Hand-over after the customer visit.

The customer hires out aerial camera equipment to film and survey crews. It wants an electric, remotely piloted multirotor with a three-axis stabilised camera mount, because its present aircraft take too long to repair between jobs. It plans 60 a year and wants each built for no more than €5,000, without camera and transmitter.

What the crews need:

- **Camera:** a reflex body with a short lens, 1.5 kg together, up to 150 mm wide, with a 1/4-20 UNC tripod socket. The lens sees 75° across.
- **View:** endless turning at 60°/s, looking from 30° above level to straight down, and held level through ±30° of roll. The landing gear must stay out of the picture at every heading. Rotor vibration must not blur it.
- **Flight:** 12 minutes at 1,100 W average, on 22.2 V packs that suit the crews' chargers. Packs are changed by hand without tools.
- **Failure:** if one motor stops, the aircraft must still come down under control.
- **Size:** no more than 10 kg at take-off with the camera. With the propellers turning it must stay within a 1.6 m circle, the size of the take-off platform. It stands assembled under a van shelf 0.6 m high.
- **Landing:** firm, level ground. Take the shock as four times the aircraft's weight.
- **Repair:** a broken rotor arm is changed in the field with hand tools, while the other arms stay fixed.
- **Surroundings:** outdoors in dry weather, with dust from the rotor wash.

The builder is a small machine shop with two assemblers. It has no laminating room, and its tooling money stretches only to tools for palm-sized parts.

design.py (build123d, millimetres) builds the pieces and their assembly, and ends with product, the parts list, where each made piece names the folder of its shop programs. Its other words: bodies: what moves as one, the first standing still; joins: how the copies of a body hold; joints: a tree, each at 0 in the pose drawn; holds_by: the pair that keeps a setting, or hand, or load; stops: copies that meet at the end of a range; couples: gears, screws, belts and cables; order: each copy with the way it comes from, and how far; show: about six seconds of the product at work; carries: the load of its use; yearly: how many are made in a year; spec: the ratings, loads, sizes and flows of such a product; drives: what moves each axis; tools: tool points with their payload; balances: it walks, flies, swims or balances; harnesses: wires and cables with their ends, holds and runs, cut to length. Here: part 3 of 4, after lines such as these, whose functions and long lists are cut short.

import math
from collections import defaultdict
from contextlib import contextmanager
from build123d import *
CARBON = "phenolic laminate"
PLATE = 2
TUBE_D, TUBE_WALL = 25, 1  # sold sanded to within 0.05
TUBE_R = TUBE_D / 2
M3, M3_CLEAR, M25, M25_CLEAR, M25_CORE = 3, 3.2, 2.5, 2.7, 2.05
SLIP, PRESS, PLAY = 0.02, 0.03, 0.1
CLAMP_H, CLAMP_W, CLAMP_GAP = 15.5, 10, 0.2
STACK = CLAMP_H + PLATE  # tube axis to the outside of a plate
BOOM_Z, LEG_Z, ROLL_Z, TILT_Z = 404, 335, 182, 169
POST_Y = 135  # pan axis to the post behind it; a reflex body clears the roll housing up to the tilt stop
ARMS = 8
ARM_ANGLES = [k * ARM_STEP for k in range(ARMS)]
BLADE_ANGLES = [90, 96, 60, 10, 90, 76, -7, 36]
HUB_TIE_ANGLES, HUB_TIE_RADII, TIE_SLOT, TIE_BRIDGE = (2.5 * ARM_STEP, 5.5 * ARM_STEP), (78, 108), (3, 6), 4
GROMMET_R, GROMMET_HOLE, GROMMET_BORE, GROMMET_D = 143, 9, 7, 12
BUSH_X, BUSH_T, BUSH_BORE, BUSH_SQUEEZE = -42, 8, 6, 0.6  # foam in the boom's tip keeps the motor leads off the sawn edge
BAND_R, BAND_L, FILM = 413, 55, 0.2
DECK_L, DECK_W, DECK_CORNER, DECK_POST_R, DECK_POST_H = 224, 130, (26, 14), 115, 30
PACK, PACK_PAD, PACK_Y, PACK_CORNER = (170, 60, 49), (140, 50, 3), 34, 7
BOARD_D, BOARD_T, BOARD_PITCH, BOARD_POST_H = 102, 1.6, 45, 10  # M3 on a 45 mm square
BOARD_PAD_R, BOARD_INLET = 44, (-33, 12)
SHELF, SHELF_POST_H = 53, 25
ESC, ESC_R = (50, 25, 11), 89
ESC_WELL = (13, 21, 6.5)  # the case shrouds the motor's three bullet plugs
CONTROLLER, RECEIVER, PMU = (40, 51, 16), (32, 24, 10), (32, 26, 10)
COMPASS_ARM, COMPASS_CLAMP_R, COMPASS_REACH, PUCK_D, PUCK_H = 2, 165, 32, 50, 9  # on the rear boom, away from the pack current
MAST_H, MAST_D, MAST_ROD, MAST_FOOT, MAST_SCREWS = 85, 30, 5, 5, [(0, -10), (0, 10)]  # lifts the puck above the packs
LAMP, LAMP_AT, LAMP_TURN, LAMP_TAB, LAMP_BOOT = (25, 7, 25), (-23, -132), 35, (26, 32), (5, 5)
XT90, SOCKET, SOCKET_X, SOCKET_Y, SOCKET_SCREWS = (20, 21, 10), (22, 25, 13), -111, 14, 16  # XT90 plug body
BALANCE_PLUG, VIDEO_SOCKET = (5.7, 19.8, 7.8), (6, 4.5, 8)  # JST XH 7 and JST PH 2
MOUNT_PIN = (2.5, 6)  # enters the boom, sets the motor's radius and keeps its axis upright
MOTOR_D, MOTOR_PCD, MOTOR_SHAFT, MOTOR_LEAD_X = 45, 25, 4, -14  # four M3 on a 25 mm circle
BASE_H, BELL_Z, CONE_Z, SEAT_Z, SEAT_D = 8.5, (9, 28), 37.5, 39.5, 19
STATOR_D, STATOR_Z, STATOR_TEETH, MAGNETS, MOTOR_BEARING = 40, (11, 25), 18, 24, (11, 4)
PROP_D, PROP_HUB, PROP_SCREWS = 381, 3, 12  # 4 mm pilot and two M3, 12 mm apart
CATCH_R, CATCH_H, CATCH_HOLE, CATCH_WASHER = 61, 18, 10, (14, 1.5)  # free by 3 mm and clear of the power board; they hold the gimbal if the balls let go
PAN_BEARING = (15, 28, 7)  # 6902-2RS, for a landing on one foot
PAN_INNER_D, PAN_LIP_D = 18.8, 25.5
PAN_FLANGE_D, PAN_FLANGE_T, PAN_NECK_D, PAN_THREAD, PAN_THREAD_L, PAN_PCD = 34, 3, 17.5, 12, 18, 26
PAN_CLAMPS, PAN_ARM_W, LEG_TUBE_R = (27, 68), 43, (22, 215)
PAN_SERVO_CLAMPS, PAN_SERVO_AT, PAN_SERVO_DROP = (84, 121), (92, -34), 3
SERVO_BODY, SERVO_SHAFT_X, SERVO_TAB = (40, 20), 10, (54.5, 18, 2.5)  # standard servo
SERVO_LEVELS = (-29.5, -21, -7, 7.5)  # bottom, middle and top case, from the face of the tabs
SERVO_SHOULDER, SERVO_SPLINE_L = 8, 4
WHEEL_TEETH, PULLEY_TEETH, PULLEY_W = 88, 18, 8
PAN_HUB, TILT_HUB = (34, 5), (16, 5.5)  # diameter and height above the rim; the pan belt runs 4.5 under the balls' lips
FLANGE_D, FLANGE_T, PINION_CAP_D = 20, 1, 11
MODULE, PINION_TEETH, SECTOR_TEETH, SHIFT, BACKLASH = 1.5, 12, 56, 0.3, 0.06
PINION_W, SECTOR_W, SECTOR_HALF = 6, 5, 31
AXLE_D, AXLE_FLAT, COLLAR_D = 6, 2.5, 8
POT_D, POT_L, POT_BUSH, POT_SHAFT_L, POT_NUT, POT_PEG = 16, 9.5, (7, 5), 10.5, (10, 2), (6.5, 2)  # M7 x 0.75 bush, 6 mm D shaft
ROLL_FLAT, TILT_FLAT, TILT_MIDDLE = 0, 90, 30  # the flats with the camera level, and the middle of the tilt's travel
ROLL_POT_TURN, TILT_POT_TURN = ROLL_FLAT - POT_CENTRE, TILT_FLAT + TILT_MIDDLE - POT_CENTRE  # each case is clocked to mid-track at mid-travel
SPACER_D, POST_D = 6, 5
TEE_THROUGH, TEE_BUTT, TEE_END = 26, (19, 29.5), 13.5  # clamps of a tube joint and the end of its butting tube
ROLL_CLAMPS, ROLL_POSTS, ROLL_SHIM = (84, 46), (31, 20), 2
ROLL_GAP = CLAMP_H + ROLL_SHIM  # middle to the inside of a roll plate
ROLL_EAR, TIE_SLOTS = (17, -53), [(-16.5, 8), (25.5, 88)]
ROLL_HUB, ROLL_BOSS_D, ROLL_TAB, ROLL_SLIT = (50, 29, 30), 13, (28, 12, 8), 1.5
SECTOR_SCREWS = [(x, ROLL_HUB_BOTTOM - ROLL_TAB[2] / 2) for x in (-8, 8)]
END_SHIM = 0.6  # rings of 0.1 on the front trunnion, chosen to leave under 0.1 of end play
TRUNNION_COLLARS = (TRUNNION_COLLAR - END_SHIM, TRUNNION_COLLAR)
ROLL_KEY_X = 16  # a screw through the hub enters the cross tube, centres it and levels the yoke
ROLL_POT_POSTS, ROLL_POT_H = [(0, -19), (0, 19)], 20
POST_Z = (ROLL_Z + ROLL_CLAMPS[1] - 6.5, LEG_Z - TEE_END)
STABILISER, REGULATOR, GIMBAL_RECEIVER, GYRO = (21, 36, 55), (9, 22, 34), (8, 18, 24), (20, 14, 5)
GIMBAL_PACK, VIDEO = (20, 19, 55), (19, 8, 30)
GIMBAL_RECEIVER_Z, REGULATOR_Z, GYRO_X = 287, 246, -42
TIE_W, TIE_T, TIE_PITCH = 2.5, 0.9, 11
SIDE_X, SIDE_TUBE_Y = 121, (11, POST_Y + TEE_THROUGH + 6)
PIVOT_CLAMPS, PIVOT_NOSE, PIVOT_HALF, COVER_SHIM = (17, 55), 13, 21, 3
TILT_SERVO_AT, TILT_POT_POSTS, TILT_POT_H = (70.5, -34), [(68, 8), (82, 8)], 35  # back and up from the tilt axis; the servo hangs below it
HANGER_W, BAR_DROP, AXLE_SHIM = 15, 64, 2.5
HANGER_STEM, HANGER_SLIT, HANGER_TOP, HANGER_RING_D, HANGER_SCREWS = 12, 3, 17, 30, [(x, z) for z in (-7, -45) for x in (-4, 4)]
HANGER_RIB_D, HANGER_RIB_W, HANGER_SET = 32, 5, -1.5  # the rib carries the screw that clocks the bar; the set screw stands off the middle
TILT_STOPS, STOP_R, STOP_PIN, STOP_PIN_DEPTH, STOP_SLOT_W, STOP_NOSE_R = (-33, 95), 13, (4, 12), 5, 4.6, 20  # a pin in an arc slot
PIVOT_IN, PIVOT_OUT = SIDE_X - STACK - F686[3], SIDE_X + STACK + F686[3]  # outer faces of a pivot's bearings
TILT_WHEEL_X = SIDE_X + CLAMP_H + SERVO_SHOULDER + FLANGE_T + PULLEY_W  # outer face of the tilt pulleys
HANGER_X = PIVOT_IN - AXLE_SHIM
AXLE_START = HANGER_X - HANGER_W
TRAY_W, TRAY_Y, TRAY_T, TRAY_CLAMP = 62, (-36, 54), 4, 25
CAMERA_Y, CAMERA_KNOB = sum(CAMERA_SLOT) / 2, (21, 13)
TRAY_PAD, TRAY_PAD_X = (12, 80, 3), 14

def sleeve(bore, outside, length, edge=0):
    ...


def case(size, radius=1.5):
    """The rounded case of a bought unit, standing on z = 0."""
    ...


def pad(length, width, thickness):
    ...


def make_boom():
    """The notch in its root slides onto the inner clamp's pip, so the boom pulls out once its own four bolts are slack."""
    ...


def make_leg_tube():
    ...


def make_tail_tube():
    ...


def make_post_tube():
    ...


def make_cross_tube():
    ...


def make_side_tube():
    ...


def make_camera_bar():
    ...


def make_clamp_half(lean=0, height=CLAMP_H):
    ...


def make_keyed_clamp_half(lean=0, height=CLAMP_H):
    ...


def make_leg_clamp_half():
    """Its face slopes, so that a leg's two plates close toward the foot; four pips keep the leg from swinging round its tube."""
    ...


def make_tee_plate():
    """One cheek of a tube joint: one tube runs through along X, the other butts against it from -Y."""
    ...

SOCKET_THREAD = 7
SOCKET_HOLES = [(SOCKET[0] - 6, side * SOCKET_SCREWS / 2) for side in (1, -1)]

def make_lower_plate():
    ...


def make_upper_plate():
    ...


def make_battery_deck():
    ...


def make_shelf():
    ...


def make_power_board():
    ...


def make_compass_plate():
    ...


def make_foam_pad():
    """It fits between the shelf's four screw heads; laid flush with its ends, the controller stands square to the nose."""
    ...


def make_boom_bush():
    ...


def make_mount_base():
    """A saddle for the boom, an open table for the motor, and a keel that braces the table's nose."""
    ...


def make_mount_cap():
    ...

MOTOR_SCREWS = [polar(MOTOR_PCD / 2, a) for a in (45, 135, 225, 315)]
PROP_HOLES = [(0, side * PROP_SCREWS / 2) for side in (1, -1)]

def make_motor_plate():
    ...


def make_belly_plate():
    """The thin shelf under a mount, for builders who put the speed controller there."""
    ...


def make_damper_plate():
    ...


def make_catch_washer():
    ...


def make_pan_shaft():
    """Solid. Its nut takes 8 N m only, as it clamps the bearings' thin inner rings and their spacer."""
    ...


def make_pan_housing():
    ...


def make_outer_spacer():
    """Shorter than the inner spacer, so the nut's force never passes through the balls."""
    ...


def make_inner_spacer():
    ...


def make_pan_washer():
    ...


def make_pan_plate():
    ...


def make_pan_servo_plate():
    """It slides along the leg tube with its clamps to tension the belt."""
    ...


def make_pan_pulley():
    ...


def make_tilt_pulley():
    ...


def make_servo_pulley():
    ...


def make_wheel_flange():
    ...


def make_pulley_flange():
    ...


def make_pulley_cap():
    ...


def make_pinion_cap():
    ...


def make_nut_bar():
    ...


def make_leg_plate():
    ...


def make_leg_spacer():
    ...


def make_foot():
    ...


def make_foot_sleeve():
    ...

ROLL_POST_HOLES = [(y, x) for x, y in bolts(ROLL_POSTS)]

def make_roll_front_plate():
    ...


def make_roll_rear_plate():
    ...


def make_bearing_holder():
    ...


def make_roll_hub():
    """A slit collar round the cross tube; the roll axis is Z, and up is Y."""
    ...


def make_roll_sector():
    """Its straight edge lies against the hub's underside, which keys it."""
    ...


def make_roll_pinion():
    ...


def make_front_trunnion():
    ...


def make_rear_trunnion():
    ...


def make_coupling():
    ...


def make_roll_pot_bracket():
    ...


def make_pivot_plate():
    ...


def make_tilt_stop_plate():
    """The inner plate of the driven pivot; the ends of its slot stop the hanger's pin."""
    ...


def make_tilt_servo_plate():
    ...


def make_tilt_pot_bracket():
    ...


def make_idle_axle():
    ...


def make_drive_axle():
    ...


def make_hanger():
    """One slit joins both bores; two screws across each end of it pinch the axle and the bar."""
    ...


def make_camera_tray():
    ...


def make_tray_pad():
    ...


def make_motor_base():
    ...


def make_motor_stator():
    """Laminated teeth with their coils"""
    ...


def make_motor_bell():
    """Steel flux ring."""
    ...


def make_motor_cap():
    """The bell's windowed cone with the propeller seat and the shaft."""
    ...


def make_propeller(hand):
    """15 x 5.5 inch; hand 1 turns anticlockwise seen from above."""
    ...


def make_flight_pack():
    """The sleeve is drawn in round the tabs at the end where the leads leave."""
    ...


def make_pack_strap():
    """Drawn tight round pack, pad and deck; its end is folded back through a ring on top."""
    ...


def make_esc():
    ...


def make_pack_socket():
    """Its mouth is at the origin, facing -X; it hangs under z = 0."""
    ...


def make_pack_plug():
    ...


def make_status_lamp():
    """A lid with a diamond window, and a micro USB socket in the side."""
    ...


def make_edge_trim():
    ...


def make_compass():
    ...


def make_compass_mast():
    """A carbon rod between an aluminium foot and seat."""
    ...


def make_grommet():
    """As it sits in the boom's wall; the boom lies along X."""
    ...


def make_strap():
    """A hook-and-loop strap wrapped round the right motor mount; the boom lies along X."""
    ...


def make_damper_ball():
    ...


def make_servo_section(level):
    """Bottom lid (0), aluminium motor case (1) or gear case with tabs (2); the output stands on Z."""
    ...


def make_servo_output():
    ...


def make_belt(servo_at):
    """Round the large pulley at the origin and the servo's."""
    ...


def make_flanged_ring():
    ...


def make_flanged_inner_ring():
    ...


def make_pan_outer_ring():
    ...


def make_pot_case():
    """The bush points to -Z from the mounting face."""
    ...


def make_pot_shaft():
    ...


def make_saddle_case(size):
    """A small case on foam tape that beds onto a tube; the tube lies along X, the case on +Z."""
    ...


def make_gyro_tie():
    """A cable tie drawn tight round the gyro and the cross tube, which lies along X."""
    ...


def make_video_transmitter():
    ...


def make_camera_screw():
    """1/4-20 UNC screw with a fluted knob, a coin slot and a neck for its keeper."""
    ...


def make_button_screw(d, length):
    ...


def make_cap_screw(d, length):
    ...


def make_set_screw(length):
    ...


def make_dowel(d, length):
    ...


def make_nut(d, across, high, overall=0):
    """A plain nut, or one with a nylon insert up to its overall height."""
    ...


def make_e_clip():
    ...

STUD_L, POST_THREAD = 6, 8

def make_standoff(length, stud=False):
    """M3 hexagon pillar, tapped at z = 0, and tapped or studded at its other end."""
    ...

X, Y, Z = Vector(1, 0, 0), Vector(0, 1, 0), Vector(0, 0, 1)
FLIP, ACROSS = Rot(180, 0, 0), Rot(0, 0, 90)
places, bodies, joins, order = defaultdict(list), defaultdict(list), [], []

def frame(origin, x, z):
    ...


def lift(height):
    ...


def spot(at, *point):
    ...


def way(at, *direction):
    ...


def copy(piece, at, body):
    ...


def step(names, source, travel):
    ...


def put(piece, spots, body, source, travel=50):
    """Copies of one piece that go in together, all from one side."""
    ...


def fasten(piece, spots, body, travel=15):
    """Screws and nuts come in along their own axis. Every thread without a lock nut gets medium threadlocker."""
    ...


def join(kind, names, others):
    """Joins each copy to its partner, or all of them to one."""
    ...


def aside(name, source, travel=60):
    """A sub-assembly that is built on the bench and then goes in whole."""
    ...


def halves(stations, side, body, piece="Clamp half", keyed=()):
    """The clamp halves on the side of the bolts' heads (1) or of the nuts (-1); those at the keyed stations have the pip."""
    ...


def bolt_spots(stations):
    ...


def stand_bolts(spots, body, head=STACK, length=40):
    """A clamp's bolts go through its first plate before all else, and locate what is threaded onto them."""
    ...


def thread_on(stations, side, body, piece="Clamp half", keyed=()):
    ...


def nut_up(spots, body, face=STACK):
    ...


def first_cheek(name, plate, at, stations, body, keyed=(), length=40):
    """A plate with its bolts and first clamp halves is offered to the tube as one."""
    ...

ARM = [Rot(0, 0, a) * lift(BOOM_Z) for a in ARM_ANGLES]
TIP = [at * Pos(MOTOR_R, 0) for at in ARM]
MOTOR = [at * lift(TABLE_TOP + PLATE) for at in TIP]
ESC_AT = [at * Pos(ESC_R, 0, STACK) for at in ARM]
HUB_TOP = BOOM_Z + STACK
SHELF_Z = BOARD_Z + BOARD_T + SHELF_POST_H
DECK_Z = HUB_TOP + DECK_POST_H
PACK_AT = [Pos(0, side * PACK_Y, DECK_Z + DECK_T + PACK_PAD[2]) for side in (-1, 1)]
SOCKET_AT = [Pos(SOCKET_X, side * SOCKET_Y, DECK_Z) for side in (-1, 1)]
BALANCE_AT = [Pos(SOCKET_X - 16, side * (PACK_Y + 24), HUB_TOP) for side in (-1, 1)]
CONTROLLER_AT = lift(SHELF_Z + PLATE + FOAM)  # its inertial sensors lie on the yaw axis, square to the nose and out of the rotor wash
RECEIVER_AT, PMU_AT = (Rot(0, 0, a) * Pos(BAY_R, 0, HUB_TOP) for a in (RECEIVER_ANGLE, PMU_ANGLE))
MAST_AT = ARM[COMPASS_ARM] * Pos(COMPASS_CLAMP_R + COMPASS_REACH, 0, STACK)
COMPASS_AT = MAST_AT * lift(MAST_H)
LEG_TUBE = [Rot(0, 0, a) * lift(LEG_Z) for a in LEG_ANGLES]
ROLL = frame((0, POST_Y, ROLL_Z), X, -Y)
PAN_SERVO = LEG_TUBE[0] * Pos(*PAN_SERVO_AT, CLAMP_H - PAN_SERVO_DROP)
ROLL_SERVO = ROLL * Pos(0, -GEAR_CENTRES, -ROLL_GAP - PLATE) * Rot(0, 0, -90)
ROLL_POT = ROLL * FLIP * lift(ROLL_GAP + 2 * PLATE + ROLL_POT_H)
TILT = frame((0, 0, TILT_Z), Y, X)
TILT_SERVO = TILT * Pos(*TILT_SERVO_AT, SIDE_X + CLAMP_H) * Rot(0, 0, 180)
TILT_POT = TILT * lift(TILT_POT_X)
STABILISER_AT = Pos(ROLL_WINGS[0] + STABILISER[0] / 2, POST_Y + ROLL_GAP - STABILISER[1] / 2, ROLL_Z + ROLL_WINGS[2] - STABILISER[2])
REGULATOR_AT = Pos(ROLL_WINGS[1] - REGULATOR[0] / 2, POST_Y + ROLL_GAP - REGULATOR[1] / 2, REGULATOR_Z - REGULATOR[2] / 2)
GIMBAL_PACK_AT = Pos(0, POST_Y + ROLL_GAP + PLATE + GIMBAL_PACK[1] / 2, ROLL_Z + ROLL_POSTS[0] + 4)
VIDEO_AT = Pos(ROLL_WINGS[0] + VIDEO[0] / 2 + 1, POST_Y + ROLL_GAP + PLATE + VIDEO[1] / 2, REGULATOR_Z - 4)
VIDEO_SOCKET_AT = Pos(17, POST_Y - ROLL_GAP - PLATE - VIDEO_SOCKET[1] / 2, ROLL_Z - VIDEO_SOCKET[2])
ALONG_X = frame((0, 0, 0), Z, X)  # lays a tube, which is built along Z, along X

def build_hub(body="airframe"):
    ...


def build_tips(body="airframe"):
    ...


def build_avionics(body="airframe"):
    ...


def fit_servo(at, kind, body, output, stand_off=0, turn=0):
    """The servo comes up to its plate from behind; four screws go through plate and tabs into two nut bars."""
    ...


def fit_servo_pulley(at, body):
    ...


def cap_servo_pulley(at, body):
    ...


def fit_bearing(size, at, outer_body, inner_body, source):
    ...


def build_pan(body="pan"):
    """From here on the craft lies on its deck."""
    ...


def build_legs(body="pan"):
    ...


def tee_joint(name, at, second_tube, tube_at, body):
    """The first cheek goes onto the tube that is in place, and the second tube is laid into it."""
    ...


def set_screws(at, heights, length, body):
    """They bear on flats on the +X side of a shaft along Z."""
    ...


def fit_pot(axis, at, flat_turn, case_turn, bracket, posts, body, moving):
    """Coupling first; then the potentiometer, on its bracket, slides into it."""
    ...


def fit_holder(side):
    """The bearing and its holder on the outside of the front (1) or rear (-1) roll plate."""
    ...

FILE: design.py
def build_roll(body="pan"):
    tee_joint("post tee", frame((0, POST_Y, LEG_Z), Y, X), "Post tube", Pos(0, POST_Y, POST_Z[0]), body)
    stations, outside = [ROLL * Pos(0, z) for z in ROLL_CLAMPS], ROLL_GAP + PLATE
    with aside("front roll plate", -Y, 45):
        put("Roll front plate", [ROLL * lift(ROLL_GAP)], body, -Y)
        fit_holder(1)
        stand_bolts(bolt_spots(stations), body, outside, 45)
        put("Roll shim", [at * lift(CLAMP_H) for at in bolt_spots(stations)], body, Y)
        thread_on(stations, 1, body, keyed=[1])
    thread_on(stations, -1, body)
    put("Roll shim", [at * lift(-ROLL_GAP) for at in bolt_spots(stations)], body, Y, 20)
    with aside("roll hub", Y, 45):
        hub, trunnion = put("Roll hub", [ROLL], "roll", Y), ROLL * lift(ROLL_HUB[1] / 2)
        join("press", put("Front trunnion", [trunnion], "roll", -Y), hub)
        join("press", put("Rear trunnion", [ROLL * FLIP * lift(ROLL_HUB[1] / 2)], "roll", Y), hub)
        join("clamp", hub, put("Cross tube", [Pos(TEE_END - SIDE_X, POST_Y, TILT_Z) * ALONG_X], "roll", X, 140))
        fasten("Screw M3x6", [Pos(ROLL_KEY_X, POST_Y, TILT_Z + ROLL_HUB[2] / 2)], "roll")
        put("Roll sector", [ROLL * lift(-ROLL_TAB[1] / 2 - SECTOR_W)], "roll", Y)
        fasten("Screw M3x16", [ROLL * Pos(*p, ROLL_TAB[1] / 2) for p in SECTOR_SCREWS], "roll", 30)
        put("End shim", [trunnion * lift(TRUNNION_COLLARS[0])], "roll", -Y, 15)
    with aside("rear roll plate", Y, 45):
        put("Roll rear plate", [ROLL * lift(-outside)], body, Y)
        fit_holder(-1)
        fit_servo(ROLL_SERVO, "Servo", body, "roll servo", turn=180 / PINION_TEETH)
        pinion = ROLL_SERVO * lift(SERVO_SHOULDER) * Rot(0, 0, 180 / PINION_TEETH)
        put("Roll pinion", [pinion], "roll servo", -Y)
        put("Pinion cap", [pinion * lift(PINION_W)], "roll servo", -Y)
        fasten("Screw M3x8", [pinion * lift(PINION_W + FLANGE_T)], "roll servo")
        put("Long standoff", [ROLL * Pos(*p, -ROLL_GAP) for p in ROLL_POST_HOLES], body, -Y)
        fasten("Screw M3x8", [ROLL * Pos(*p, -outside) * FLIP for p in ROLL_POST_HOLES], body)
        put("Short standoff", [ROLL * Pos(*p, -outside) * FLIP for p in ROLL_POT_POSTS], body, Y)
        fasten("Screw M3x8", [ROLL * Pos(*p, -ROLL_GAP) for p in ROLL_POT_POSTS], body)
    fasten("Screw M3x8", [ROLL * Pos(*p, outside) for p in ROLL_POST_HOLES], body)
    nut_up(bolt_spots(stations), body, outside)
    fit_pot("roll", ROLL_POT, ROLL_FLAT, ROLL_POT_TURN, "Roll pot bracket", ROLL_POT_POSTS, body, "roll")


def build_yoke_side(side, body="roll"):
    out, middle = side * X, TILT * lift(side * SIDE_X)
    axis = frame((0, 0, TILT_Z), Z, out)

    def cheek(distance):
        """A plate whose face nearer the middle of the craft lies that far outside the side tube's axis."""
        return middle * lift(side * (distance + PLATE / 2) - PLATE / 2)

    hand, tube_at = "right" if side > 0 else "left", frame((side * SIDE_X, SIDE_TUBE_Y[0], TILT_Z), -out, Y)
    tee_joint(f"{hand} tee", frame((side * SIDE_X, POST_Y, TILT_Z), -side * Y, Z), "Side tube", tube_at, body)
    stations = [frame((side * SIDE_X, y, TILT_Z), Z, -out) for y in PIVOT_CLAMPS]
    plate, length = ("Tilt stop plate", 40) if side > 0 else ("Pivot plate", 45)
    inner = first_cheek(f"{hand} pivot", plate, cheek(-STACK), stations, body, [0], length)
    thread_on(stations, -1, body)
    if side > 0:
        with aside("tilt drive", out):
            outer = put("Tilt servo plate", [cheek(CLAMP_H)], body, out)
            fit_servo(TILT_SERVO, "Servo", body, "tilt servo")
            fit_servo_pulley(TILT_SERVO, "tilt servo")
            put("Long standoff", [middle * Pos(*p, STACK) for p in TILT_POT_POSTS], body, out)
            fasten("Screw M3x8", [middle * Pos(*p, CLAMP_H) * FLIP for p in TILT_POT_POSTS], body)
        nut_up(bolt_spots(stations), body)
    else:
        outer = put("Pivot plate", [cheek(CLAMP_H)], body, out, 25)
    join("glue", fit_bearing("F686", axis * lift(PIVOT_IN), body, "tilt", -out), inner)
    join("glue", fit_bearing("F686", axis * lift(PIVOT_OUT) * FLIP, body, "tilt", out), outer)
    axle = put("Drive axle" if side > 0 else "Idle axle", [axis * lift(AXLE_START)], "tilt", -out, 70)
    put("Axle shim", [axis * lift(HANGER_X)], "tilt", -out, 25)
    if side < 0:
        join("snap", put("E-clip", [axis * lift(PIVOT_OUT)], "tilt", -Z, 25), axle)
        put("Cover spacer", [at * FLIP * lift(STACK) for at in bolt_spots(stations)], body, out, 20)
        put("Pivot plate", [cheek(STACK + COVER_SHIM)], body, out, 20)
        nut_up(bolt_spots(stations), body, STACK + COVER_SHIM + PLATE)


def build_cradle(body="tilt"):
    middles = [side * (HANGER_X - HANGER_W / 2) for side in (-1, 1)]
    idle = put("Hanger", [TILT * lift(middles[0])], body, X, 25)
    with aside("driven hanger", -X, 25):
        driven = put("Hanger", [TILT * lift(middles[1])], body, X)
        join("press", put("Stop pin", [TILT * Pos(0, STOP_R, HANGER_X - STOP_PIN_DEPTH)], body, X, 15), driven)
    hangers = idle + driven
    bar = put("Camera bar", [Pos(-HANGER_X, 0, TILT_Z - BAR_DROP) * ALONG_X], body, -X, 2 * HANGER_X + 5)
    join("clamp", hangers, bar)
    join("clamp", hangers, ["Idle axle-1", "Drive axle-1"])
    axis = frame((0, 0, TILT_Z), Z, X)
    set_screws(axis, [x + HANGER_SET for x in middles], 12, body)
    fasten("Screw M2.5x6", [Pos(x, 0, TILT_Z - BAR_DROP - HANGER_RIB_D / 2) * FLIP for x in middles], body)
    fasten("Screw M3x12", [frame((middle + x, -HANGER_STEM / 2, TILT_Z + z), X, -Y) for middle in middles for x, z in HANGER_SCREWS], body)
    seat = lift(TILT_Z - BAR_DROP)
    stations = [seat * Pos(side * TRAY_CLAMP, 0) * ACROSS for side in (1, -1)]
    step(halves(stations, 1, body, keyed=[0]), Z, 25)
    with aside("camera tray", Z, 30):
        tray = put("Camera tray", [seat * lift(CLAMP_H)], body, Z)
        screw = put("Camera screw", [seat * Pos(0, CAMERA_Y, CLAMP_H)], "camera screw", -Z)
        join("snap", put("E-clip", [seat * Pos(0, CAMERA_Y, CLAMP_H + TRAY_T)], "camera screw", -X), screw)
        join("glue", put("Tray pad", [seat * Pos(side * TRAY_PAD_X, sum(TRAY_Y) / 2, CLAMP_H + TRAY_T) for side in (1, -1)], body, Z), tray)
    step(halves(stations, -1, body), -Z, 25)
    fasten("Screw M3x35", [at * FLIP * lift(CLAMP_H) for at in bolt_spots(stations)], body, 37)
    pulley = axis * lift(TILT_WHEEL_X) * FLIP
    with aside("tilt pulley", X, 40):
        rim = put("Tilt pulley", [pulley], body, X)
        join("glue", put("Wheel flange", [pulley * lift(PULLEY_W)], body, -X, 20), rim)
    set_screws(pulley, [PULLEY_W + TILT_HUB[1] / 2], 6, body)
    fasten("Set screw M3x4", [pulley * frame((0, -AXLE_D / 2 - 4, PULLEY_W + TILT_HUB[1] / 2), Z, -Y)], body, 12)
    put("Tilt belt", [TILT * lift(TILT_WHEEL_X - PULLEY_W / 2)], "roll", X, 40)
    cap_servo_pulley(TILT_SERVO, "tilt servo")
    fit_pot("tilt", TILT_POT, TILT_FLAT, TILT_POT_TURN, "Tilt pot bracket", TILT_POT_POSTS, "roll", body)


def build_gimbal_electrics(body="pan"):
    # "glue" is foam tape here too, and hook and loop under the pack
    join("glue", put("Gimbal receiver", [frame((0, POST_Y, GIMBAL_RECEIVER_Z), Z, -X)], body, -X, 40), ["Post tube-1"])
    for piece, at, source in (("Stabiliser", STABILISER_AT, -X), ("Servo regulator", REGULATOR_AT, X), ("Video transmitter", VIDEO_AT, Y), ("Gimbal pack", GIMBAL_PACK_AT, Y)):
        join("glue", put(piece, [at], body, source, 30), ["Roll rear plate-1"])
    join("glue", put("Video socket", [VIDEO_SOCKET_AT], body, -Y, 20), ["Roll front plate-1"])
    join("glue", put("Gimbal gyro", [Pos(GYRO_X, POST_Y, TILT_Z)], "roll", Z, 20), ["Cross tube-1"])
    ties = [copy("Gyro tie", Pos(GYRO_X + side * TIE_PITCH / 2, POST_Y, TILT_Z), "roll") for side in (1, -1)]
    order.append({"put": ties, "in_place": "wound"})
    join("tie", ties, ["Cross tube-1"])


def fit_packs_and_propellers():
    """Packs and propellers go on last."""
    packs = put("Flight pack", PACK_AT, "airframe", Z)
    join("glue", packs, ["Pack pad-1", "Pack pad-2"])  # hook and loop against slip
    put("Balance plug", BALANCE_AT, "airframe", -X, 20)  # each hangs on its pack's balance lead
    straps = [copy("Pack strap", at, "airframe") for at in PACK_AT]
    order.append({"put": straps, "in_place": "threaded"})
    join("tie", straps, packs)
    join("press", put("Pack plug", [at * lift(-SOCKET[2] / 2) for at in SOCKET_AT], "airframe", -X, 20), ["Pack socket-1", "Pack socket-2"])
    seats = [at * lift(SEAT_Z) * Rot(0, 0, blade - arm) for at, blade, arm in zip(MOTOR, BLADE_ANGLES, ARM_ANGLES)]
    step([copy("Anticlockwise propeller" if k % 2 else "Clockwise propeller", at, f"rotor {k + 1}") for k, at in enumerate(seats)], Z, 30)
    step([copy("Screw M3x8", at * Pos(*p, PROP_HUB), f"rotor {k + 1}") for k, at in enumerate(seats) for p in PROP_HOLES], Z, 25)


build_hub()
build_tips()
build_avionics()
build_pan()
build_roll()
build_yoke_side(-1)
build_yoke_side(1)
build_cradle()
build_gimbal_electrics()
build_legs()
fit_packs_and_propellers()


# ================================================================ wiring
# Rails. Every supply wire is silicone, good without end for: 8 AWG 68 A, 16 AWG 21 A, 20 AWG 12 A, 22 AWG 9 A, 24 AWG 6.9 A, 26 AWG 4.6 A.
#   PACK  22.2 V  two 6S packs (25.2 V full), each 25 A hovering and 75 A for seconds: XT90 and 8 AWG to its own 60 A of time-lag fuses on the power board
#   VBAT  22.2 V  the board's bus, where the packs meet
#   ESC   22.2 V  a 20 A time-lag fuse, XT30 and 16 AWG to each speed controller (10 A without end, 19 A for seconds), bullets and 3 x 16 AWG to its motor
#   VAUX  22.2 V  behind the board's 2 A fuse, 0.25 A: flight regulator
#   +5V           flight regulator, 1 A and limited to 3: flight controller with its inertial sensors, and through it receiver, compass and lamp
#   VGIM  7.4 V   gimbal pack, 1.5 A and cut off at 8: 20 AWG to the servo regulator
#   +6V           servo regulator, 2 A and limited to 5: stabiliser, and through it three servos (22 AWG), video transmitter, receiver and gyro (24 AWG)
# The roll and tilt servos read their own potentiometers. No wire crosses the pan axis.
# The flight packs have no cut-off, which would drop the craft: the controller reads their voltage, warns at 21.6 V and lands at 21 V.
# There is no stop button: the pilot disarms by radio and pulls the two pack plugs.
PACK_VOLTS, HOVER_AMPS, MOTOR_AMPS = 22.2, 50, 10
CROSSED = (3, 2, 1)  # the outer two of three wires change places, which reverses a motor or a potentiometer
WORLD = Location()
harnesses = []


def end(on, by, at, point, out, row=(0, 1, 0), **more):
    return {"on": on, "by": by, "at": spot(at, *point), "out": way(at, *out), "row": way(at, *row), **more}


def lead(name, after, first, last, via, wires, cover=None, pins=None, holds=None, to=None):
    """A harness between two ends; its wires are (net, size and colour, amps), pin to pin unless the last end has its own order."""
    pins = pins or range(1, len(wires) + 1)
    run = {"via": ["a", *via, "b"], **({"cover": cover} if cover else {})}
    harnesses.append({"name": name, "after": after, "ends": {"a": first, "b": last}, "holds": holds or {}, "runs": [run],
                      "wires": [[net, f"a.{a}", f"b.{b}", size, amps] for a, b, (net, size, amps) in zip(pins, to or pins, wires)]})


def cable(name, after, first, last, via, kind, diameter, cores, holds=None, to=None):
    """A jacketed cable between two ends; its cores are (net, colour, amps), pin to pin unless the last end has its own order."""
    pins = range(1, len(cores) + 1)
    harnesses.append({"name": name, "after": after, "ends": {"a": first, "b": last}, "holds": holds or {}, "runs": [["a", *via, "b"]],
                      "cables": [{"kind": kind, "d": diameter, "from": "a", "to": "b",
                                  "cores": [[net, str(a), str(b), colour, amps] for a, b, (net, colour, amps) in zip(pins, to or pins, cores)]}]})


def path(at, *points):
    return [spot(at, *p) for p in points]


def pair(plus, gauge, amps):
    return [(plus, f"AWG{gauge} silicone red", amps), ("GND", f"AWG{gauge} silicone black", amps)]


def servo_wires(signal, plus, amps, gauge=26, colours=("white", "red", "black")):
    return [(net, f"AWG{gauge} silicone {colour}", load) for net, colour, load in zip((signal, plus, "GND"), colours, (0.01, amps, amps))]


def servo_cores(signal, plus, amps):
    return [(signal, "white", 0.01), (plus, "red", amps), ("GND", "black", amps)]

def bus_cores(bus):
    return [("+5V", "red", 0.1), ("GND", "black", 0.1), (f"{bus}_H", "yellow", 0.02), (f"{bus}_L", "green", 0.02)]


def feedback_cores(axis):
    return [(f"{axis}_{net}", colour, 0.001) for net, colour in (("REF", "red"), ("WIPER", "white"), ("GND", "black"))]


def controller_port(x, side, pins=3, **more):
    """Latching headers stand in a row in the flight controller's front (-1) and rear (1) end."""
    return end("Flight controller-1", f"SL {pins}", CONTROLLER_AT, (x, side * CONTROLLER[1] / 2, CONTROLLER[2] / 2 + 1), (0, side, 0), (0, 0, 1),
               keyed="numbered sleeves", **more)


def hold(at, point, along, **how):
    return {**how, "at": spot(at, *point), "along": way(at, *along)}


def hub_ties(angle):
    """Ties round the two bridges in a bay of the upper plate."""
    return {name: hold(Rot(0, 0, angle), (r, 0, HUB_TOP + 2), (-1, 0, 0), tie="Upper plate-1") for name, r in zip(("inner", "outer"), HUB_TIE_RADII)}


def wire_drives():
    inner, high = -ESC[0] / 2, SHELF_Z + 13
    throttles = [  # port, length and way for the four rear arms; the front ones lie opposite
        (15, 92, [(52, 10, high), (40, 34, high), (26, 46, high)]), (9, 58, [(37, 43, high - 1), (24, 53, high + 4), (12, 46, high + 1)]),
        (-3, 34, []), (-15, 48, [(-36, 42, high), (-24, 46, high)])]
    for k, at in enumerate(ESC_AT):
        n, side, (x, length, points) = k + 1, 1 if k < ARMS / 2 else -1, throttles[k % len(throttles)]
        esc = f"Speed controller-{n}"
        lead(f"Phases {n}", esc, end(f"Motor base-{n}", "lead", MOTOR[k], (MOTOR_LEAD_X, 0, 0), (-0.6, 0, -1), pitch=3),
             end(esc, "bullet", at, (-inner - ESC_WELL[0], 0, ESC[2] / 2), (1, 0, 0), pitch=6),
             [27, "bush", 405, *path(ARM[k], (BAND_R, 0, -6), (GROMMET_R + 20, 0, -5), (GROMMET_R, 0, TUBE_R), (GROMMET_R - 5, 0, 22))],
             [(f"{phase}{n}", "AWG16 silicone black", MOTOR_AMPS) for phase in "UVW"], to=None if k % 2 else CROSSED,  # crossed for the clockwise propellers
             holds={"bush": hold(TIP[k], (BUSH_X + BUSH_T / 2, 0, 0), (-1, 0, 0), by=f"Boom bush-{n}")})
        lead(f"Branch {n}", esc, end(esc, "lead", at, (inner, 0, 4), (-1, 0, 0.5), pitch=5), {"board": "Power board-1", "ref": f"J{n}"}, [29],
             pair(f"ESC{n}", 16, MOTOR_AMPS), pins=(2, 1))
        lead(f"Throttle {n}", "Flight controller-1", end(esc, "lead", at, (inner, 8, 8), (-1, 0, 0)), controller_port(side * x, side),
             [length, *path(Rot(0, 0, 90 - 90 * side), *points)], [(f"PWM{n}", "AWG26 silicone white", 0.01), ("GND", "AWG26 silicone black", 0.01)], "bonded",
             pins=(1, 3))  # servo plug: signal, plus, minus; the opto input takes no plus


def wire_supply():
    level, amps = DECK_Z - SOCKET[2] / 2, ARMS * MOTOR_AMPS / 2
    for n, side in ((1, -1), (2, 1)):
        socket, pack = SOCKET_AT[n - 1] * lift(-SOCKET[2] / 2), PACK_AT[n - 1]
        # The two keyed sockets hang the same way round, with plus toward the nose.
        lead(f"Feed {n}", "Power board-1", end(f"Pack socket-{n}", "solder", socket, (SOCKET[0], 0, 0), (1, 0, 0), pitch=11, after=f"Pack socket-{n}"),
             {"board": "Power board-1", "ref": f"J{ARMS + n}"}, [91, [BOARD_INLET[0] - 16, side * SOCKET_Y, level - 2]], pair(f"PACK{n}", 8, amps))
        lead(f"Pack lead {n}", f"Pack plug-{n}", end(f"Flight pack-{n}", "lead", pack, (-PACK[0] / 2, -side * 17, PACK[2] / 2 - 3), (-1, 0, 0), pitch=7),
             end(f"Pack socket-{n}", "XT90", socket, (-XT90[0], 0, 0), (-1, 0, 0), drawn=f"Pack plug-{n}", keyed="either pack suits either socket"), [100],
             pair(f"PACK{n}", 8, amps))
        # The balance lead hangs free for the charger, its contacts shrouded in their plug.
        taps = [(f"CELL{n}{k}", f"AWG24 silicone {colour}", 0.01) for k, colour in enumerate(("black", "yellow", "white", "blue", "yellow", "white", "red"))]
        lead(f"Balance lead {n}", f"Balance plug-{n}", end(f"Flight pack-{n}", "lead", pack, (-PACK[0] / 2, side * 17, PACK[2] / 2), (-1, 0, 0)),
             end(f"Balance plug-{n}", "lead", BALANCE_AT[n - 1], (0, 0, BALANCE_PLUG[2]), (0, 0, 1), pitch=2.5), [76], taps)
    lead("Regulator feed", "Flight regulator-1", end("Flight regulator-1", "lead", PMU_AT, (-PMU[0] / 2, 3, 4), (-1, 0, 0)), {"board": "Power board-1", "ref": "J11"},
         [52], pair("VAUX", 22, 0.25))


def wire_avionics(after="Status lamp-1"):
    lead("Controller supply", after, end("Flight regulator-1", "lead", PMU_AT, (-PMU[0] / 2, -5, 7), (-1, 0, 0)), controller_port(9, -1), [53],
         servo_wires("VSENSE", "+5V", 1, 24), "bonded")
    lead("Receiver lead", after, end("Flight receiver-1", "lead", RECEIVER_AT, (-RECEIVER[0] / 2, 5, 7), (-1, 0, 0)), controller_port(3, 1), [56],
         servo_wires("SBUS", "+5V", 0.1), "bonded")
    cable("Compass lead", after, end("Compass-1", "lead", COMPASS_AT, (-PUCK_D / 2 + 6, 0, 0), (0, 0, -1)), controller_port(-9, 1, 4),
          [47, "mast", 130, *path(WORLD, (-16, 176, HUB_TOP + 16), (-44, 138, HUB_TOP + 6)), "outer", 30, "inner", 49], "4x0.14 twisted-pair cable", 3.8, bus_cores("GPS"),
          {"mast": hold(MAST_AT, (-MAST_ROD / 2 - 2, 0, MAST_H / 2), (0, 0, -1), tie="Compass mast-1"), **hub_ties(HUB_TIE_ANGLES[0])})
    cable("Lamp lead", after, end("Status lamp-1", "lead", WORLD, (*LAMP_AT, BOOM_Z - STACK + LAMP_BOOT[1]), (0, 0, 1), (1, 0, 0)), controller_port(-3, -1, fitted_in_place=True),
          [80, [LAMP_AT[0] - 8, LAMP_AT[1] - 6, HUB_TOP - 8], [-44, -130, HUB_TOP + 3], "outer", 31, "inner", 53], "3x0.14 cable", 3.5, servo_cores("LAMP", "+5V", 0.1),
          hub_ties(HUB_TIE_ANGLES[1]))


def stabiliser_port(point, out):
    return end("Stabiliser-1", "Dupont 3", STABILISER_AT, point, out, (1, 0, 0) if out[2] else (0, 0, 1), keyed="numbered sleeves")


def plate_tie(x, z):
    """A tie round the bar between a slot and the rear roll plate's edge."""
    return {"tie": "Roll rear plate-1", "at": spot(ROLL, x + math.copysign(3.3, x), z, -ROLL_GAP - PLATE - 2), "along": [0, 0, 1]}


def wire_gimbal(after="Gimbal gyro-1"):
    left, top, black = -STABILISER[0] / 2, STABILISER[2], ("black",) * 3
    behind = Pos(0, POST_Y, 0)
    nose, tail, floor = SERVO_SHAFT_X - SERVO_BODY[0] / 2, SERVO_SHAFT_X + SERVO_BODY[0] / 2, SERVO_LEVELS[0]
    tags = (0, -POT_D / 2 - 3, 2.5)
    lead("Pan servo lead", after, end("Pan servo lid-1", "lead", PAN_SERVO, (nose, 0, floor + 4), (-1, 0, 0)), stabiliser_port((left, -8, top - 12), (-1, 0, 0)),
         [140, *path(WORLD, (-40, 30, LEG_Z - 8)), "tube", 135, *path(behind, (-40, -22, 322), (-76, -12, 284))], servo_wires("PAN", "+6V", 0.6, 22, black), "bonded",
         holds={"tube": hold(LEG_TUBE[2], (PAN_CLAMPS[1] + 20, TUBE_R + 2.5, 0), (1, 0, 0), tie="Tail tube-1")})
    lead("Roll servo lead", after, end("Servo lid-1", "lead", ROLL_SERVO, (nose, 0, floor + 4), (-1, 0, 0)), stabiliser_port((-6, 3, top), (0, 0, 1)),
         [64, "plate", 148, *path(behind, (-22, 30, 226), (-42, 33, 268), (-45, 18, 301))],
         servo_wires("ROLL", "+6V", 0.6, 22, black), "twisted", holds={"plate": plate_tie(*TIE_SLOTS[0])})
    lead("Tilt servo lead", after, end("Servo lid-2", "lead", TILT_SERVO, (nose, 0, floor + 4), (-1, 0, 0)), stabiliser_port((-3, 13, top), (0, 0, 1)),
         [140, *path(behind, (100, -38, 140), (92, -39, 170), (94, -21, 196), (82, -3, 193)), "yoke", 146, *path(behind, (42, 8, 192), (42, 26, 216)), "plate", 125,
          *path(behind, (22, 28, 293), (-12, 42, 303), (-33, 26, 308))],
         servo_wires("TILT", "+6V", 0.6, 22, black), "twisted",
         holds={"yoke": hold(behind, (62, 0, TILT_Z + TUBE_R + 2), (-1, 0, 0), tie="Cross tube-1"), "plate": plate_tie(*TIE_SLOTS[1])})
    lead("Gyro lead", after, end("Gimbal gyro-1", "lead", behind, (GYRO_X - GYRO[0] / 2, 0, TILT_Z + TUBE_R + 3), (-1, 0, 0)), stabiliser_port((left, -6, 6), (-1, 0, 0)),
         [126, *path(behind, (-90, -12, 205))], servo_wires("GYRO", "+6V", 0.02, 24, black), "bonded")
    # Seen from its shaft's end, each potentiometer turns against the servo's own, which it replaces.
    cable("Roll feedback", after, end("Pot case-1", "solder", ROLL_POT * Rot(0, 0, ROLL_POT_TURN), tags, (0, -1, 0), (1, 0, 0), pitch=3),
          end("Servo lid-1", "lead", ROLL_SERVO, (0, 0, floor), (0, 0, -1)),
          [112, *path(behind, (-35, 52, 172), (-20, 70, 145))], "3x0.05 cable", 2.9, feedback_cores("ROLL"), to=CROSSED)
    cable("Tilt feedback", after, end("Pot case-2", "solder", TILT_POT * Rot(0, 0, TILT_POT_TURN), tags, (0, -1, 0), (1, 0, 0), pitch=3),
          end("Servo gear case-2", "lead", TILT_SERVO, (tail - 8, SERVO_BODY[1] / 2, -5), (0, 1, 0), (1, 0, 0)),
          [100, *path(WORLD, (170, 12, 138), (164, 28, 120), (145, 44, 115))], "3x0.05 cable", 2.9, feedback_cores("TILT"), to=CROSSED)
    lead("Gimbal receiver lead", after, end("Gimbal receiver-1", "lead", behind, (-TUBE_R - 5, -GIMBAL_RECEIVER[1] / 2, GIMBAL_RECEIVER_Z + 7), (0, -1, 0), (0, 0, 1)),
         stabiliser_port((-3, -12, top), (0, 0, 1)), [36], servo_wires("CAMERA_SBUS", "+6V", 0.05, 24, black), "bonded")
    right = REGULATOR[0] / 2
    lead("Stabiliser supply", after, end("Servo regulator-1", "lead", REGULATOR_AT, (0, -5, REGULATOR[2]), (0, 0, 1)),
         end("Stabiliser-1", "Micro-Fit 2", STABILISER_AT, (3, -STABILISER[1] / 2, top - 8), (0, -1, 0), (0, 0, 1)),
         [120, *path(behind, (27, -8, 290), (8, -26, 288), (-16, -42, 275))], pair("+6V", 20, 2))
    lead("Gimbal pack lead", after, end("Gimbal pack-1", "lead", GIMBAL_PACK_AT, (5, 2, GIMBAL_PACK[2]), (0, 0, 1)),
         end("Servo regulator-1", "JST VH 2", REGULATOR_AT, (right, 0, 6), (1, 0, 0)),
         [145, *path(behind, (22, 36, 288), (44, 28, 264), (68, 18, 240), (62, 12, 226))], pair("VGIM", 20, 1.5))
    lead("Video supply", after, end("Video transmitter-1", "lead", VIDEO_AT, (0, 0, VIDEO[2]), (0, 0, 1), (1, 0, 0)),
         end("Stabiliser-1", "JST PH 2", STABILISER_AT, (5, 6, top), (0, 0, 1), (1, 0, 0)), [36], pair("+6V", 24, 0.2))
    # Each make of camera brings its own video cord, which loops to this socket beside the roll axis.
    front = -ROLL_GAP - PLATE - 1.6
    cable("Camera lead", after, end("Video transmitter-1", "lead", VIDEO_AT, (6, 0, VIDEO[2]), (0, 0, 1), (1, 0, 0)),
          end("Video socket-1", "lead", VIDEO_SOCKET_AT, (0, 0, VIDEO_SOCKET[2]), (0, 0, 1), (1, 0, 0), pitch=2),
          [148, *path(behind, (-8, 24, 290), (19, 8, 291), (13, -21, 280)), "front", 46], "red 2x0.05 twisted-pair cable", 2.8, [("VIDEO", "yellow", 0.01), ("GND", "black", 0.01)],
          {"front": hold(behind, (7, front, ROLL_Z + ROLL_CLAMPS[1]), (0, 0, -1), by="tape", on="Roll front plate-1")})


wire_drives()
wire_supply()
wire_avionics()
wire_gimbal()


# ================================================================ the product
def copies(piece, shape):
    return [at * shape for at in places[piece]]


if __name__ == "__main__":
    assembly = Compound(children=[
        *copies("Lower plate", make_lower_plate()),  # Lower plate
        *copies("Upper plate", make_upper_plate()),  # Upper plate
        *copies("Battery deck", make_battery_deck()),  # Battery deck
        *copies("Shelf", make_shelf()),  # Shelf
        *copies("Boom", make_boom()),  # Boom
        *copies("Motor plate", make_motor_plate()),  # Motor plate
        *copies("Belly plate", make_belly_plate()),  # Belly plate
        *copies("Damper plate", make_damper_plate()),  # Damper plate
        *copies("Pan plate", make_pan_plate()),  # Pan plate
        *copies("Pan servo plate", make_pan_servo_plate()),  # Pan servo plate
        *copies("Leg tube", make_leg_tube()),  # Leg tube
        *copies("Tail tube", make_tail_tube()),  # Tail tube
        *copies("Leg plate", make_leg_plate()),  # Leg plate
        *copies("Post tube", make_post_tube()),  # Post tube
        *copies("Tee plate", make_tee_plate()),  # Tee plate
        *copies("Roll front plate", make_roll_front_plate()),  # Roll front plate
        *copies("Roll rear plate", make_roll_rear_plate()),  # Roll rear plate
        *copies("Roll pot bracket", make_roll_pot_bracket()),  # Roll pot bracket
        *copies("Cross tube", make_cross_tube()),  # Cross tube
        *copies("Side tube", make_side_tube()),  # Side tube
        *copies("Pivot plate", make_pivot_plate()),  # Pivot plate
        *copies("Tilt stop plate", make_tilt_stop_plate()),  # Tilt stop plate
        *copies("Tilt servo plate", make_tilt_servo_plate()),  # Tilt servo plate
        *copies("Tilt pot bracket", make_tilt_pot_bracket()),  # Tilt pot bracket
        *copies("Camera bar", make_camera_bar()),  # Camera bar
        *copies("Compass plate", make_compass_plate()),  # Compass plate
        *copies("Camera tray", make_camera_tray()),  # Camera tray
        *copies("Nut bar", make_nut_bar()),  # Nut bar
        *copies("Root clamp half", make_clamp_half()),  # Root clamp half
        *copies("Keyed root clamp half", make_keyed_clamp_half()),  # Keyed root clamp half
        *copies("Clamp half", make_clamp_half()),  # Clamp half
        *copies("Keyed clamp half", make_keyed_clamp_half()),  # Keyed clamp half
        *copies("Leg clamp half", make_leg_clamp_half()),  # Leg clamp half
        *copies("Orange mount base", make_mount_base()),  # Orange mount base
        *copies("Black mount base", make_mount_base()),  # Black mount base
        *copies("Orange mount cap", make_mount_cap()),  # Orange mount cap
        *copies("Black mount cap", make_mount_cap()),  # Black mount cap
        *copies("Power board", make_power_board()),  # Power board
        *copies("Foam pad", make_foam_pad()),  # Foam pad
        *copies("Boom bush", make_boom_bush()),  # Boom bush
        *copies("Catch washer", make_catch_washer()),  # Catch washer
        *copies("Pan shaft", make_pan_shaft()),  # Pan shaft
        *copies("Pan housing", make_pan_housing()),  # Pan housing
        *copies("Outer spacer", make_outer_spacer()),  # Outer spacer
        *copies("Inner spacer", make_inner_spacer()),  # Inner spacer
        *copies("Pan washer", make_pan_washer()),  # Pan washer
        *copies("Pan pulley", make_pan_pulley()),  # Pan pulley
        *copies("Tilt pulley", make_tilt_pulley()),  # Tilt pulley
        *copies("Servo pulley", make_servo_pulley()),  # Servo pulley
        *copies("Wheel flange", make_wheel_flange()),  # Wheel flange
        *copies("Pulley flange", make_pulley_flange()),  # Pulley flange
        *copies("Pulley cap", make_pulley_cap()),  # Pulley cap
        *copies("Leg spacer", make_leg_spacer()),  # Leg spacer
        *copies("Foot sleeve", make_foot_sleeve()),  # Foot sleeve
        *copies("Foot", make_foot()),  # Foot
        *copies("Bearing holder", make_bearing_holder()),  # Bearing holder
        *copies("Roll hub", make_roll_hub()),  # Roll hub
        *copies("Roll sector", make_roll_sector()),  # Roll sector
        *copies("Roll pinion", make_roll_pinion()),  # Roll pinion
        *copies("Pinion cap", make_pinion_cap()),  # Pinion cap
        *copies("Front trunnion", make_front_trunnion()),  # Front trunnion
        *copies("Rear trunnion", make_rear_trunnion()),  # Rear trunnion
        *copies("Coupling", make_coupling()),  # Coupling
        *copies("Idle axle", make_idle_axle()),  # Idle axle
        *copies("Drive axle", make_drive_axle()),  # Drive axle
        *copies("Hanger", make_hanger()),  # Hanger
        *copies("Tray pad", make_tray_pad()),  # Tray pad
        *copies("Motor base", make_motor_base()),  # Motor base
        *copies("Motor stator", make_motor_stator()),  # Motor stator
        *copies("Motor bearing", sleeve(MOTOR_SHAFT, *MOTOR_BEARING)),  # Motor bearing
        *copies("Motor bell", make_motor_bell()),  # Motor bell
        *copies("Motor cap", make_motor_cap()),  # Motor cap
        *copies("Clockwise propeller", make_propeller(-1)),  # Clockwise propeller
        *copies("Anticlockwise propeller", make_propeller(1)),  # Anticlockwise propeller
        *copies("Speed controller", make_esc()),  # Speed controller
        *copies("Flight pack", make_flight_pack()),  # Flight pack
        *copies("Pack pad", pad(*PACK_PAD)),  # Pack pad
        *copies("Pack strap", make_pack_strap()),  # Pack strap
        *copies("Balance plug", case(BALANCE_PLUG, 0.5)),  # Balance plug
        *copies("Pack socket", make_pack_socket()),  # Pack socket
        *copies("Pack plug", make_pack_plug()),  # Pack plug
        *copies("Flight controller", case(CONTROLLER)),  # Flight controller
        *copies("Flight receiver", case(RECEIVER)),  # Flight receiver
        *copies("Flight regulator", case(PMU)),  # Flight regulator
        *copies("Compass", make_compass()),  # Compass
        *copies("Compass mast", make_compass_mast()),  # Compass mast
        *copies("Status lamp", make_status_lamp()),  # Status lamp
        *copies("Grommet", make_grommet()),  # Grommet
        *copies("Edge trim", make_edge_trim()),  # Edge trim
        *copies("Heading band", sleeve(TUBE_D + 2 * SLIP, TUBE_D + 2 * FILM, BAND_L)),  # Heading band
        *copies("Spare strap", make_strap()),  # Spare strap
        *copies("Damper ball", make_damper_ball()),  # Damper ball
        *copies("Black damper ball", make_damper_ball()),  # Black damper ball
        *copies("Pan servo lid", make_servo_section(0)),  # Pan servo lid
        *copies("Pan servo motor case", make_servo_section(1)),  # Pan servo motor case
        *copies("Pan servo gear case", make_servo_section(2)),  # Pan servo gear case
        *copies("Pan servo output", make_servo_output()),  # Pan servo output
        *copies("Servo lid", make_servo_section(0)),  # Servo lid
        *copies("Servo motor case", make_servo_section(1)),  # Servo motor case
        *copies("Servo gear case", make_servo_section(2)),  # Servo gear case
        *copies("Servo output", make_servo_output()),  # Servo output
        *copies("Pan belt", make_belt(PAN_SERVO_AT)),  # Pan belt
        *copies("Tilt belt", make_belt(TILT_SERVO_AT)),  # Tilt belt
        *copies("6902 outer ring", make_pan_outer_ring()),  # 6902 outer ring
        *copies("6902 inner ring", sleeve(PAN_BEARING[0], PAN_INNER_D, PAN_BEARING[2])),  # 6902 inner ring
        *copies("F686 outer ring", make_flanged_ring()),  # F686 outer ring
        *copies("F686 inner ring", make_flanged_inner_ring()),  # F686 inner ring
        *copies("Pot case", make_pot_case()),  # Pot case
        *copies("Pot shaft", make_pot_shaft()),  # Pot shaft
        *copies("Pot nut", make_nut(POT_BUSH[0], *POT_NUT)),  # Pot nut
        *copies("Stabiliser", case(STABILISER)),  # Stabiliser
        *copies("Servo regulator", case(REGULATOR)),  # Servo regulator
        *copies("Gimbal pack", case(GIMBAL_PACK, 3)),  # Gimbal pack
        *copies("Video transmitter", make_video_transmitter()),  # Video transmitter
        *copies("Video socket", case(VIDEO_SOCKET, 0.5)),  # Video socket
        *copies("Gimbal receiver", make_saddle_case(GIMBAL_RECEIVER[::-1])),  # Gimbal receiver
        *copies("Gimbal gyro", make_saddle_case(GYRO)),  # Gimbal gyro
        *copies("Gyro tie", make_gyro_tie()),  # Gyro tie
        *copies("Camera screw", make_camera_screw()),  # Camera screw
        *copies("Board standoff", make_standoff(BOARD_POST_H)),  # Board standoff
        *copies("Shelf standoff", make_standoff(SHELF_POST_H, True)),  # Shelf standoff
        *copies("Deck standoff", make_standoff(DECK_POST_H)),  # Deck standoff
        *copies("Long standoff", make_standoff(TILT_POT_H)),  # Long standoff
        *copies("Short standoff", make_standoff(ROLL_POT_H)),  # Short standoff
        *copies("Catch standoff", make_standoff(CATCH_H)),  # Catch standoff
        *copies("End shim", sleeve(AXLE_D + PLAY, COLLAR_D, END_SHIM)),  # End shim
        *copies("Axle shim", sleeve(AXLE_D + PLAY, COLLAR_D, AXLE_SHIM)),  # Axle shim
        *copies("Roll shim", sleeve(M3_CLEAR, SPACER_D, ROLL_SHIM)),  # Roll shim
        *copies("Cover spacer", sleeve(M3_CLEAR, SPACER_D, COVER_SHIM)),  # Cover spacer
        *copies("Servo spacer", sleeve(M3_CLEAR, SPACER_D, PAN_SERVO_DROP)),  # Servo spacer
        *copies("Screw M3x6", make_button_screw(M3, 6)),  # Screw M3x6
        *copies("Screw M3x8", make_button_screw(M3, 8)),  # Screw M3x8
        *copies("Screw M3x10", make_button_screw(M3, 10)),  # Screw M3x10
        *copies("Screw M3x12", make_button_screw(M3, 12)),  # Screw M3x12
        *copies("Screw M3x16", make_button_screw(M3, 16)),  # Screw M3x16
        *copies("Screw M3x18", make_button_screw(M3, 18)),  # Screw M3x18
        *copies("Screw M3x25", make_button_screw(M3, 25)),  # Screw M3x25
        *copies("Screw M3x35", make_button_screw(M3, 35)),  # Screw M3x35
        *copies("Screw M2.5x6", make_button_screw(M25, 6)),  # Screw M2.5x6
        *copies("Screw M2.5x8", make_button_screw(M25, 8)),  # Screw M2.5x8
        *copies("Screw M3x40", make_cap_screw(M3, 40)),  # Screw M3x40
        *copies("Screw M3x45", make_cap_screw(M3, 45)),  # Screw M3x45
        *copies("Cap screw M2.5x12", make_cap_screw(M25, 12)),  # Cap screw M2.5x12
        *copies("Set screw M3x4", make_set_screw(4)),  # Set screw M3x4
        *copies("Set screw M3x6", make_set_screw(6)),  # Set screw M3x6
        *copies("Set screw M3x12", make_set_screw(12)),  # Set screw M3x12
        *copies("Mount pin", make_dowel(*MOUNT_PIN)),  # Mount pin
        *copies("Stop pin", make_dowel(*STOP_PIN)),  # Stop pin
        *copies("Lock nut M3", make_nut(M3, 5.5, 2.4, 4)),  # Lock nut M3
        *copies("Nut M2.5", make_nut(M25, 5, 2)),  # Nut M2.5
        *copies("Pan nut", make_nut(PAN_THREAD, 18, 10.8, 14.4)),  # Pan nut
        *copies("E-clip", make_e_clip()),  # E-clip
    ])

ALLOY, HARD_ALLOY, NYLON = "aluminium 6061-T6", "aluminium 7075-T6", "PA6-GF30"
STAINLESS, STAINLESS_SHEET, HARD_STAINLESS = "stainless steel 303", "stainless steel 304", "stainless steel 420"
WEAVE, BLACK, YELLOW = "#242527 plastic", "#141415 plastic", "#e8c020 plastic"
ANODISED, GREY, ORANGE, BLUE, DARK_STEEL = "#161618 anodised", "#55575a anodised", "#d2620c anodised", "#4a72b4 anodised", "blackened steel"
MOTOR_NAME = "brushless outrunner motor 4014, 370 rpm/V, 22.2 V 450 W"
SERVO_NAME = "digital servo 6 V 1 N m, metal gears, for an outside potentiometer"
PAN_SERVO_NAME = "digital servo 6 V 1 N m, metal gears, continuous rotation"
POT_NAME = "potentiometer 5 kOhm linear"


def made(folder, material=CARBON, finish=WEAVE):
    return {"folder": folder, "material": material, "finish": finish}


def bought(name, grams, finish, **more):
    return {"bought": name, "grams": grams, "finish": finish, **more}


def tapped(d, at, start, end, male=False):
    return {"male": male, "d": d, "pitch": {2.5: 0.45, 3: 0.5, 7: 0.75}[d], "from": [*at, start], "to": [*at, end]}


def standoff(length, stud=False):
    spans = [(0, length)] if length < 2 * POST_THREAD else [(0, POST_THREAD), (length, length + STUD_L, True) if stud else (length, length - POST_THREAD)]
    return {"bought": f"hexagon pillar M3 x {length}, {'male-female' if stud else 'female-female'}", "material": ALLOY, "finish": ANODISED,
            "threads": [tapped(M3, (0, 0), *span) for span in spans]}


def spacer(length, finish):
    return {"bought": f"round spacer {M3_CLEAR} x {SPACER_D} x {length}", "material": ALLOY, "finish": finish}


def hinge(name, on, at, **more):
    return {"name": name, "type": "hinge", "on": on, "moves": name, "at": spot(at, 0, 0, 0), "axis": way(at, 0, 0, 1), **more}


def rotors(turns):
    return {f"rotor {k + 1}": 360 * turns * (1 if k % 2 else -1) for k in range(ARMS)}


SPLINE_THREAD = [tapped(M3, (0, 0), SERVO_SHOULDER + SERVO_SPLINE_L, SERVO_SHOULDER + SERVO_SPLINE_L - 7)]
CAMERA_KG = 1.5

product = {
    "name": "Carbon camera octocopter with three-axis gimbal",
    "yearly": 60,
    "pieces": {
        "Lower plate": made("lower_plate"),
        "Upper plate": made("upper_plate"),
        "Battery deck": made("battery_deck"),
        "Shelf": made("shelf"),
        "Boom": made("boom"),
        "Motor plate": made("motor_plate"),
        "Belly plate": made("belly_plate"),
        "Damper plate": made("damper_plate"),
        "Pan plate": made("pan_plate"),
        "Pan servo plate": made("pan_servo_plate"),
        "Leg tube": made("leg_tube"),
        "Tail tube": made("tail_tube"),
        "Leg plate": made("leg_plate"),
        "Post tube": made("post_tube"),
        "Tee plate": made("tee_plate"),
        "Roll front plate": made("roll_front_plate"),
        "Roll rear plate": made("roll_rear_plate"),
        "Roll pot bracket": made("roll_pot_bracket"),
        "Cross tube": made("cross_tube"),
        "Side tube": made("side_tube"),
        "Pivot plate": made("pivot_plate"),
        "Tilt stop plate": made("tilt_stop_plate"),
        "Tilt servo plate": made("tilt_servo_plate"),
        "Tilt pot bracket": made("tilt_pot_bracket"),
        "Camera bar": made("camera_bar"),
        "Compass plate": made("compass_plate"),
        "Camera tray": made("camera_tray", ALLOY, GREY),
        "Nut bar": made("nut_bar", ALLOY, ANODISED),
        "Root clamp half": made("clamp_half", NYLON, YELLOW),
        "Keyed root clamp half": made("keyed_clamp_half", NYLON, YELLOW),
        "Clamp half": made("clamp_half", NYLON, BLACK),
        "Keyed clamp half": made("keyed_clamp_half", NYLON, BLACK),
        "Leg clamp half": made("leg_clamp_half", NYLON, BLACK),
        "Orange mount base": made("mount_base", ALLOY, ORANGE),
        "Black mount base": made("mount_base", ALLOY, ANODISED),
        "Orange mount cap": made("mount_cap", ALLOY, ORANGE),
        "Black mount cap": made("mount_cap", ALLOY, ANODISED),
        "Power board": made("power_board", "FR4", "#15301c plastic"),
        "Foam pad": made("foam_pad", "foam", "dark grey foam"),
        "Boom bush": made("boom_bush", "foam", "dark grey foam"),
        "Catch washer": made("catch_washer", STAINLESS_SHEET, "stainless steel"),
        "Pan shaft": made("pan_shaft", HARD_ALLOY, ANODISED),
        "Pan housing": made("pan_housing", ALLOY, ANODISED),
        "Outer spacer": made("outer_spacer", ALLOY, "aluminium"),
        "Inner spacer": made("inner_spacer", ALLOY, "aluminium"),
        "Pan washer": made("pan_washer", ALLOY, "aluminium"),
        "Pan pulley": made("pan_pulley", ALLOY, ANODISED),
        "Tilt pulley": made("tilt_pulley", ALLOY, ANODISED),
        "Servo pulley": made("servo_pulley", HARD_ALLOY, "aluminium"),
        "Wheel flange": made("wheel_flange", ALLOY, "aluminium"),
        "Pulley flange": made("pulley_flange", STAINLESS_SHEET, "stainless steel"),
        "Pulley cap": made("pulley_cap", STAINLESS_SHEET, "stainless steel"),
        "Leg spacer": made("leg_spacer", ALLOY, ANODISED),
        "Foot sleeve": made("foot_sleeve", ALLOY, ANODISED),
        "Foot": made("foot", "rubber EPDM", "black rubber"),
        "Bearing holder": made("bearing_holder", ALLOY, BLUE),
        "Roll hub": made("roll_hub", ALLOY, ANODISED),
        "Roll sector": made("roll_sector", HARD_ALLOY, BLUE),
        "Roll pinion": made("roll_pinion", STAINLESS, "stainless steel"),
        "Pinion cap": made("pinion_cap", STAINLESS_SHEET, "stainless steel"),
        "Front trunnion": made("front_trunnion", STAINLESS, "stainless steel"),
        "Rear trunnion": made("rear_trunnion", STAINLESS, "stainless steel"),
        "Coupling": made("coupling", HARD_ALLOY, "aluminium"),
        "Idle axle": made("idle_axle", HARD_STAINLESS, "stainless steel"),
        "Drive axle": made("drive_axle", HARD_STAINLESS, "stainless steel"),
        "Hanger": made("hanger", ALLOY, ANODISED),
        "Tray pad": made("tray_pad", "rubber EPDM", "black rubber"),
        "Motor base": bought(MOTOR_NAME, 24, GREY, threads=[tapped(M3, p, 0, 6) for p in MOTOR_SCREWS]),
        "Motor stator": bought(MOTOR_NAME, 76, "copper"),
        "Motor bearing": bought(MOTOR_NAME, 1.7, "steel"),
        "Motor bell": bought(MOTOR_NAME, 31, "#0b0b0c paint"),
        "Motor cap": bought(MOTOR_NAME, 16, "aluminium", threads=[tapped(M3, p, SEAT_Z, SEAT_Z - 7) for p in PROP_HOLES]),
        "Clockwise propeller": bought("carbon propeller 15 x 5.5, clockwise", 25, WEAVE),
        "Anticlockwise propeller": bought("carbon propeller 15 x 5.5, anticlockwise", 25, WEAVE),
        "Speed controller": bought("brushless speed controller for 6S, 30 V 30 A, opto input", 28, BLACK),
        "Flight pack": bought("lithium polymer battery 6S 22.2 V 8 Ah 25C", 1090, "#0f6fc6 plastic"),
        "Pack pad": bought("self-adhesive hook-and-loop strip 50 x 140", 8, "black fabric"),
        "Pack strap": bought("hook-and-loop cinch strap 16 x 520", 9, "black fabric", material="fabric"),
        "Balance plug": bought("JST XH 7 plug", 0.8, "#ecebe4 plastic"),
        "Pack socket": bought("XT90 socket in a screw-on holder", 12, BLACK, threads=[tapped(M25, p, 0, -SOCKET_THREAD) for p in SOCKET_HOLES]),
        "Pack plug": bought("XT90 anti-spark plug", 9, "#d81f26 plastic"),
        "Flight controller": bought("multirotor flight controller with inertial sensors and barometer 5 V 3.5 W", 55, BLACK),
        "Flight receiver": bought("2.4 GHz serial receiver 5 V 0.4 W", 11, BLACK),
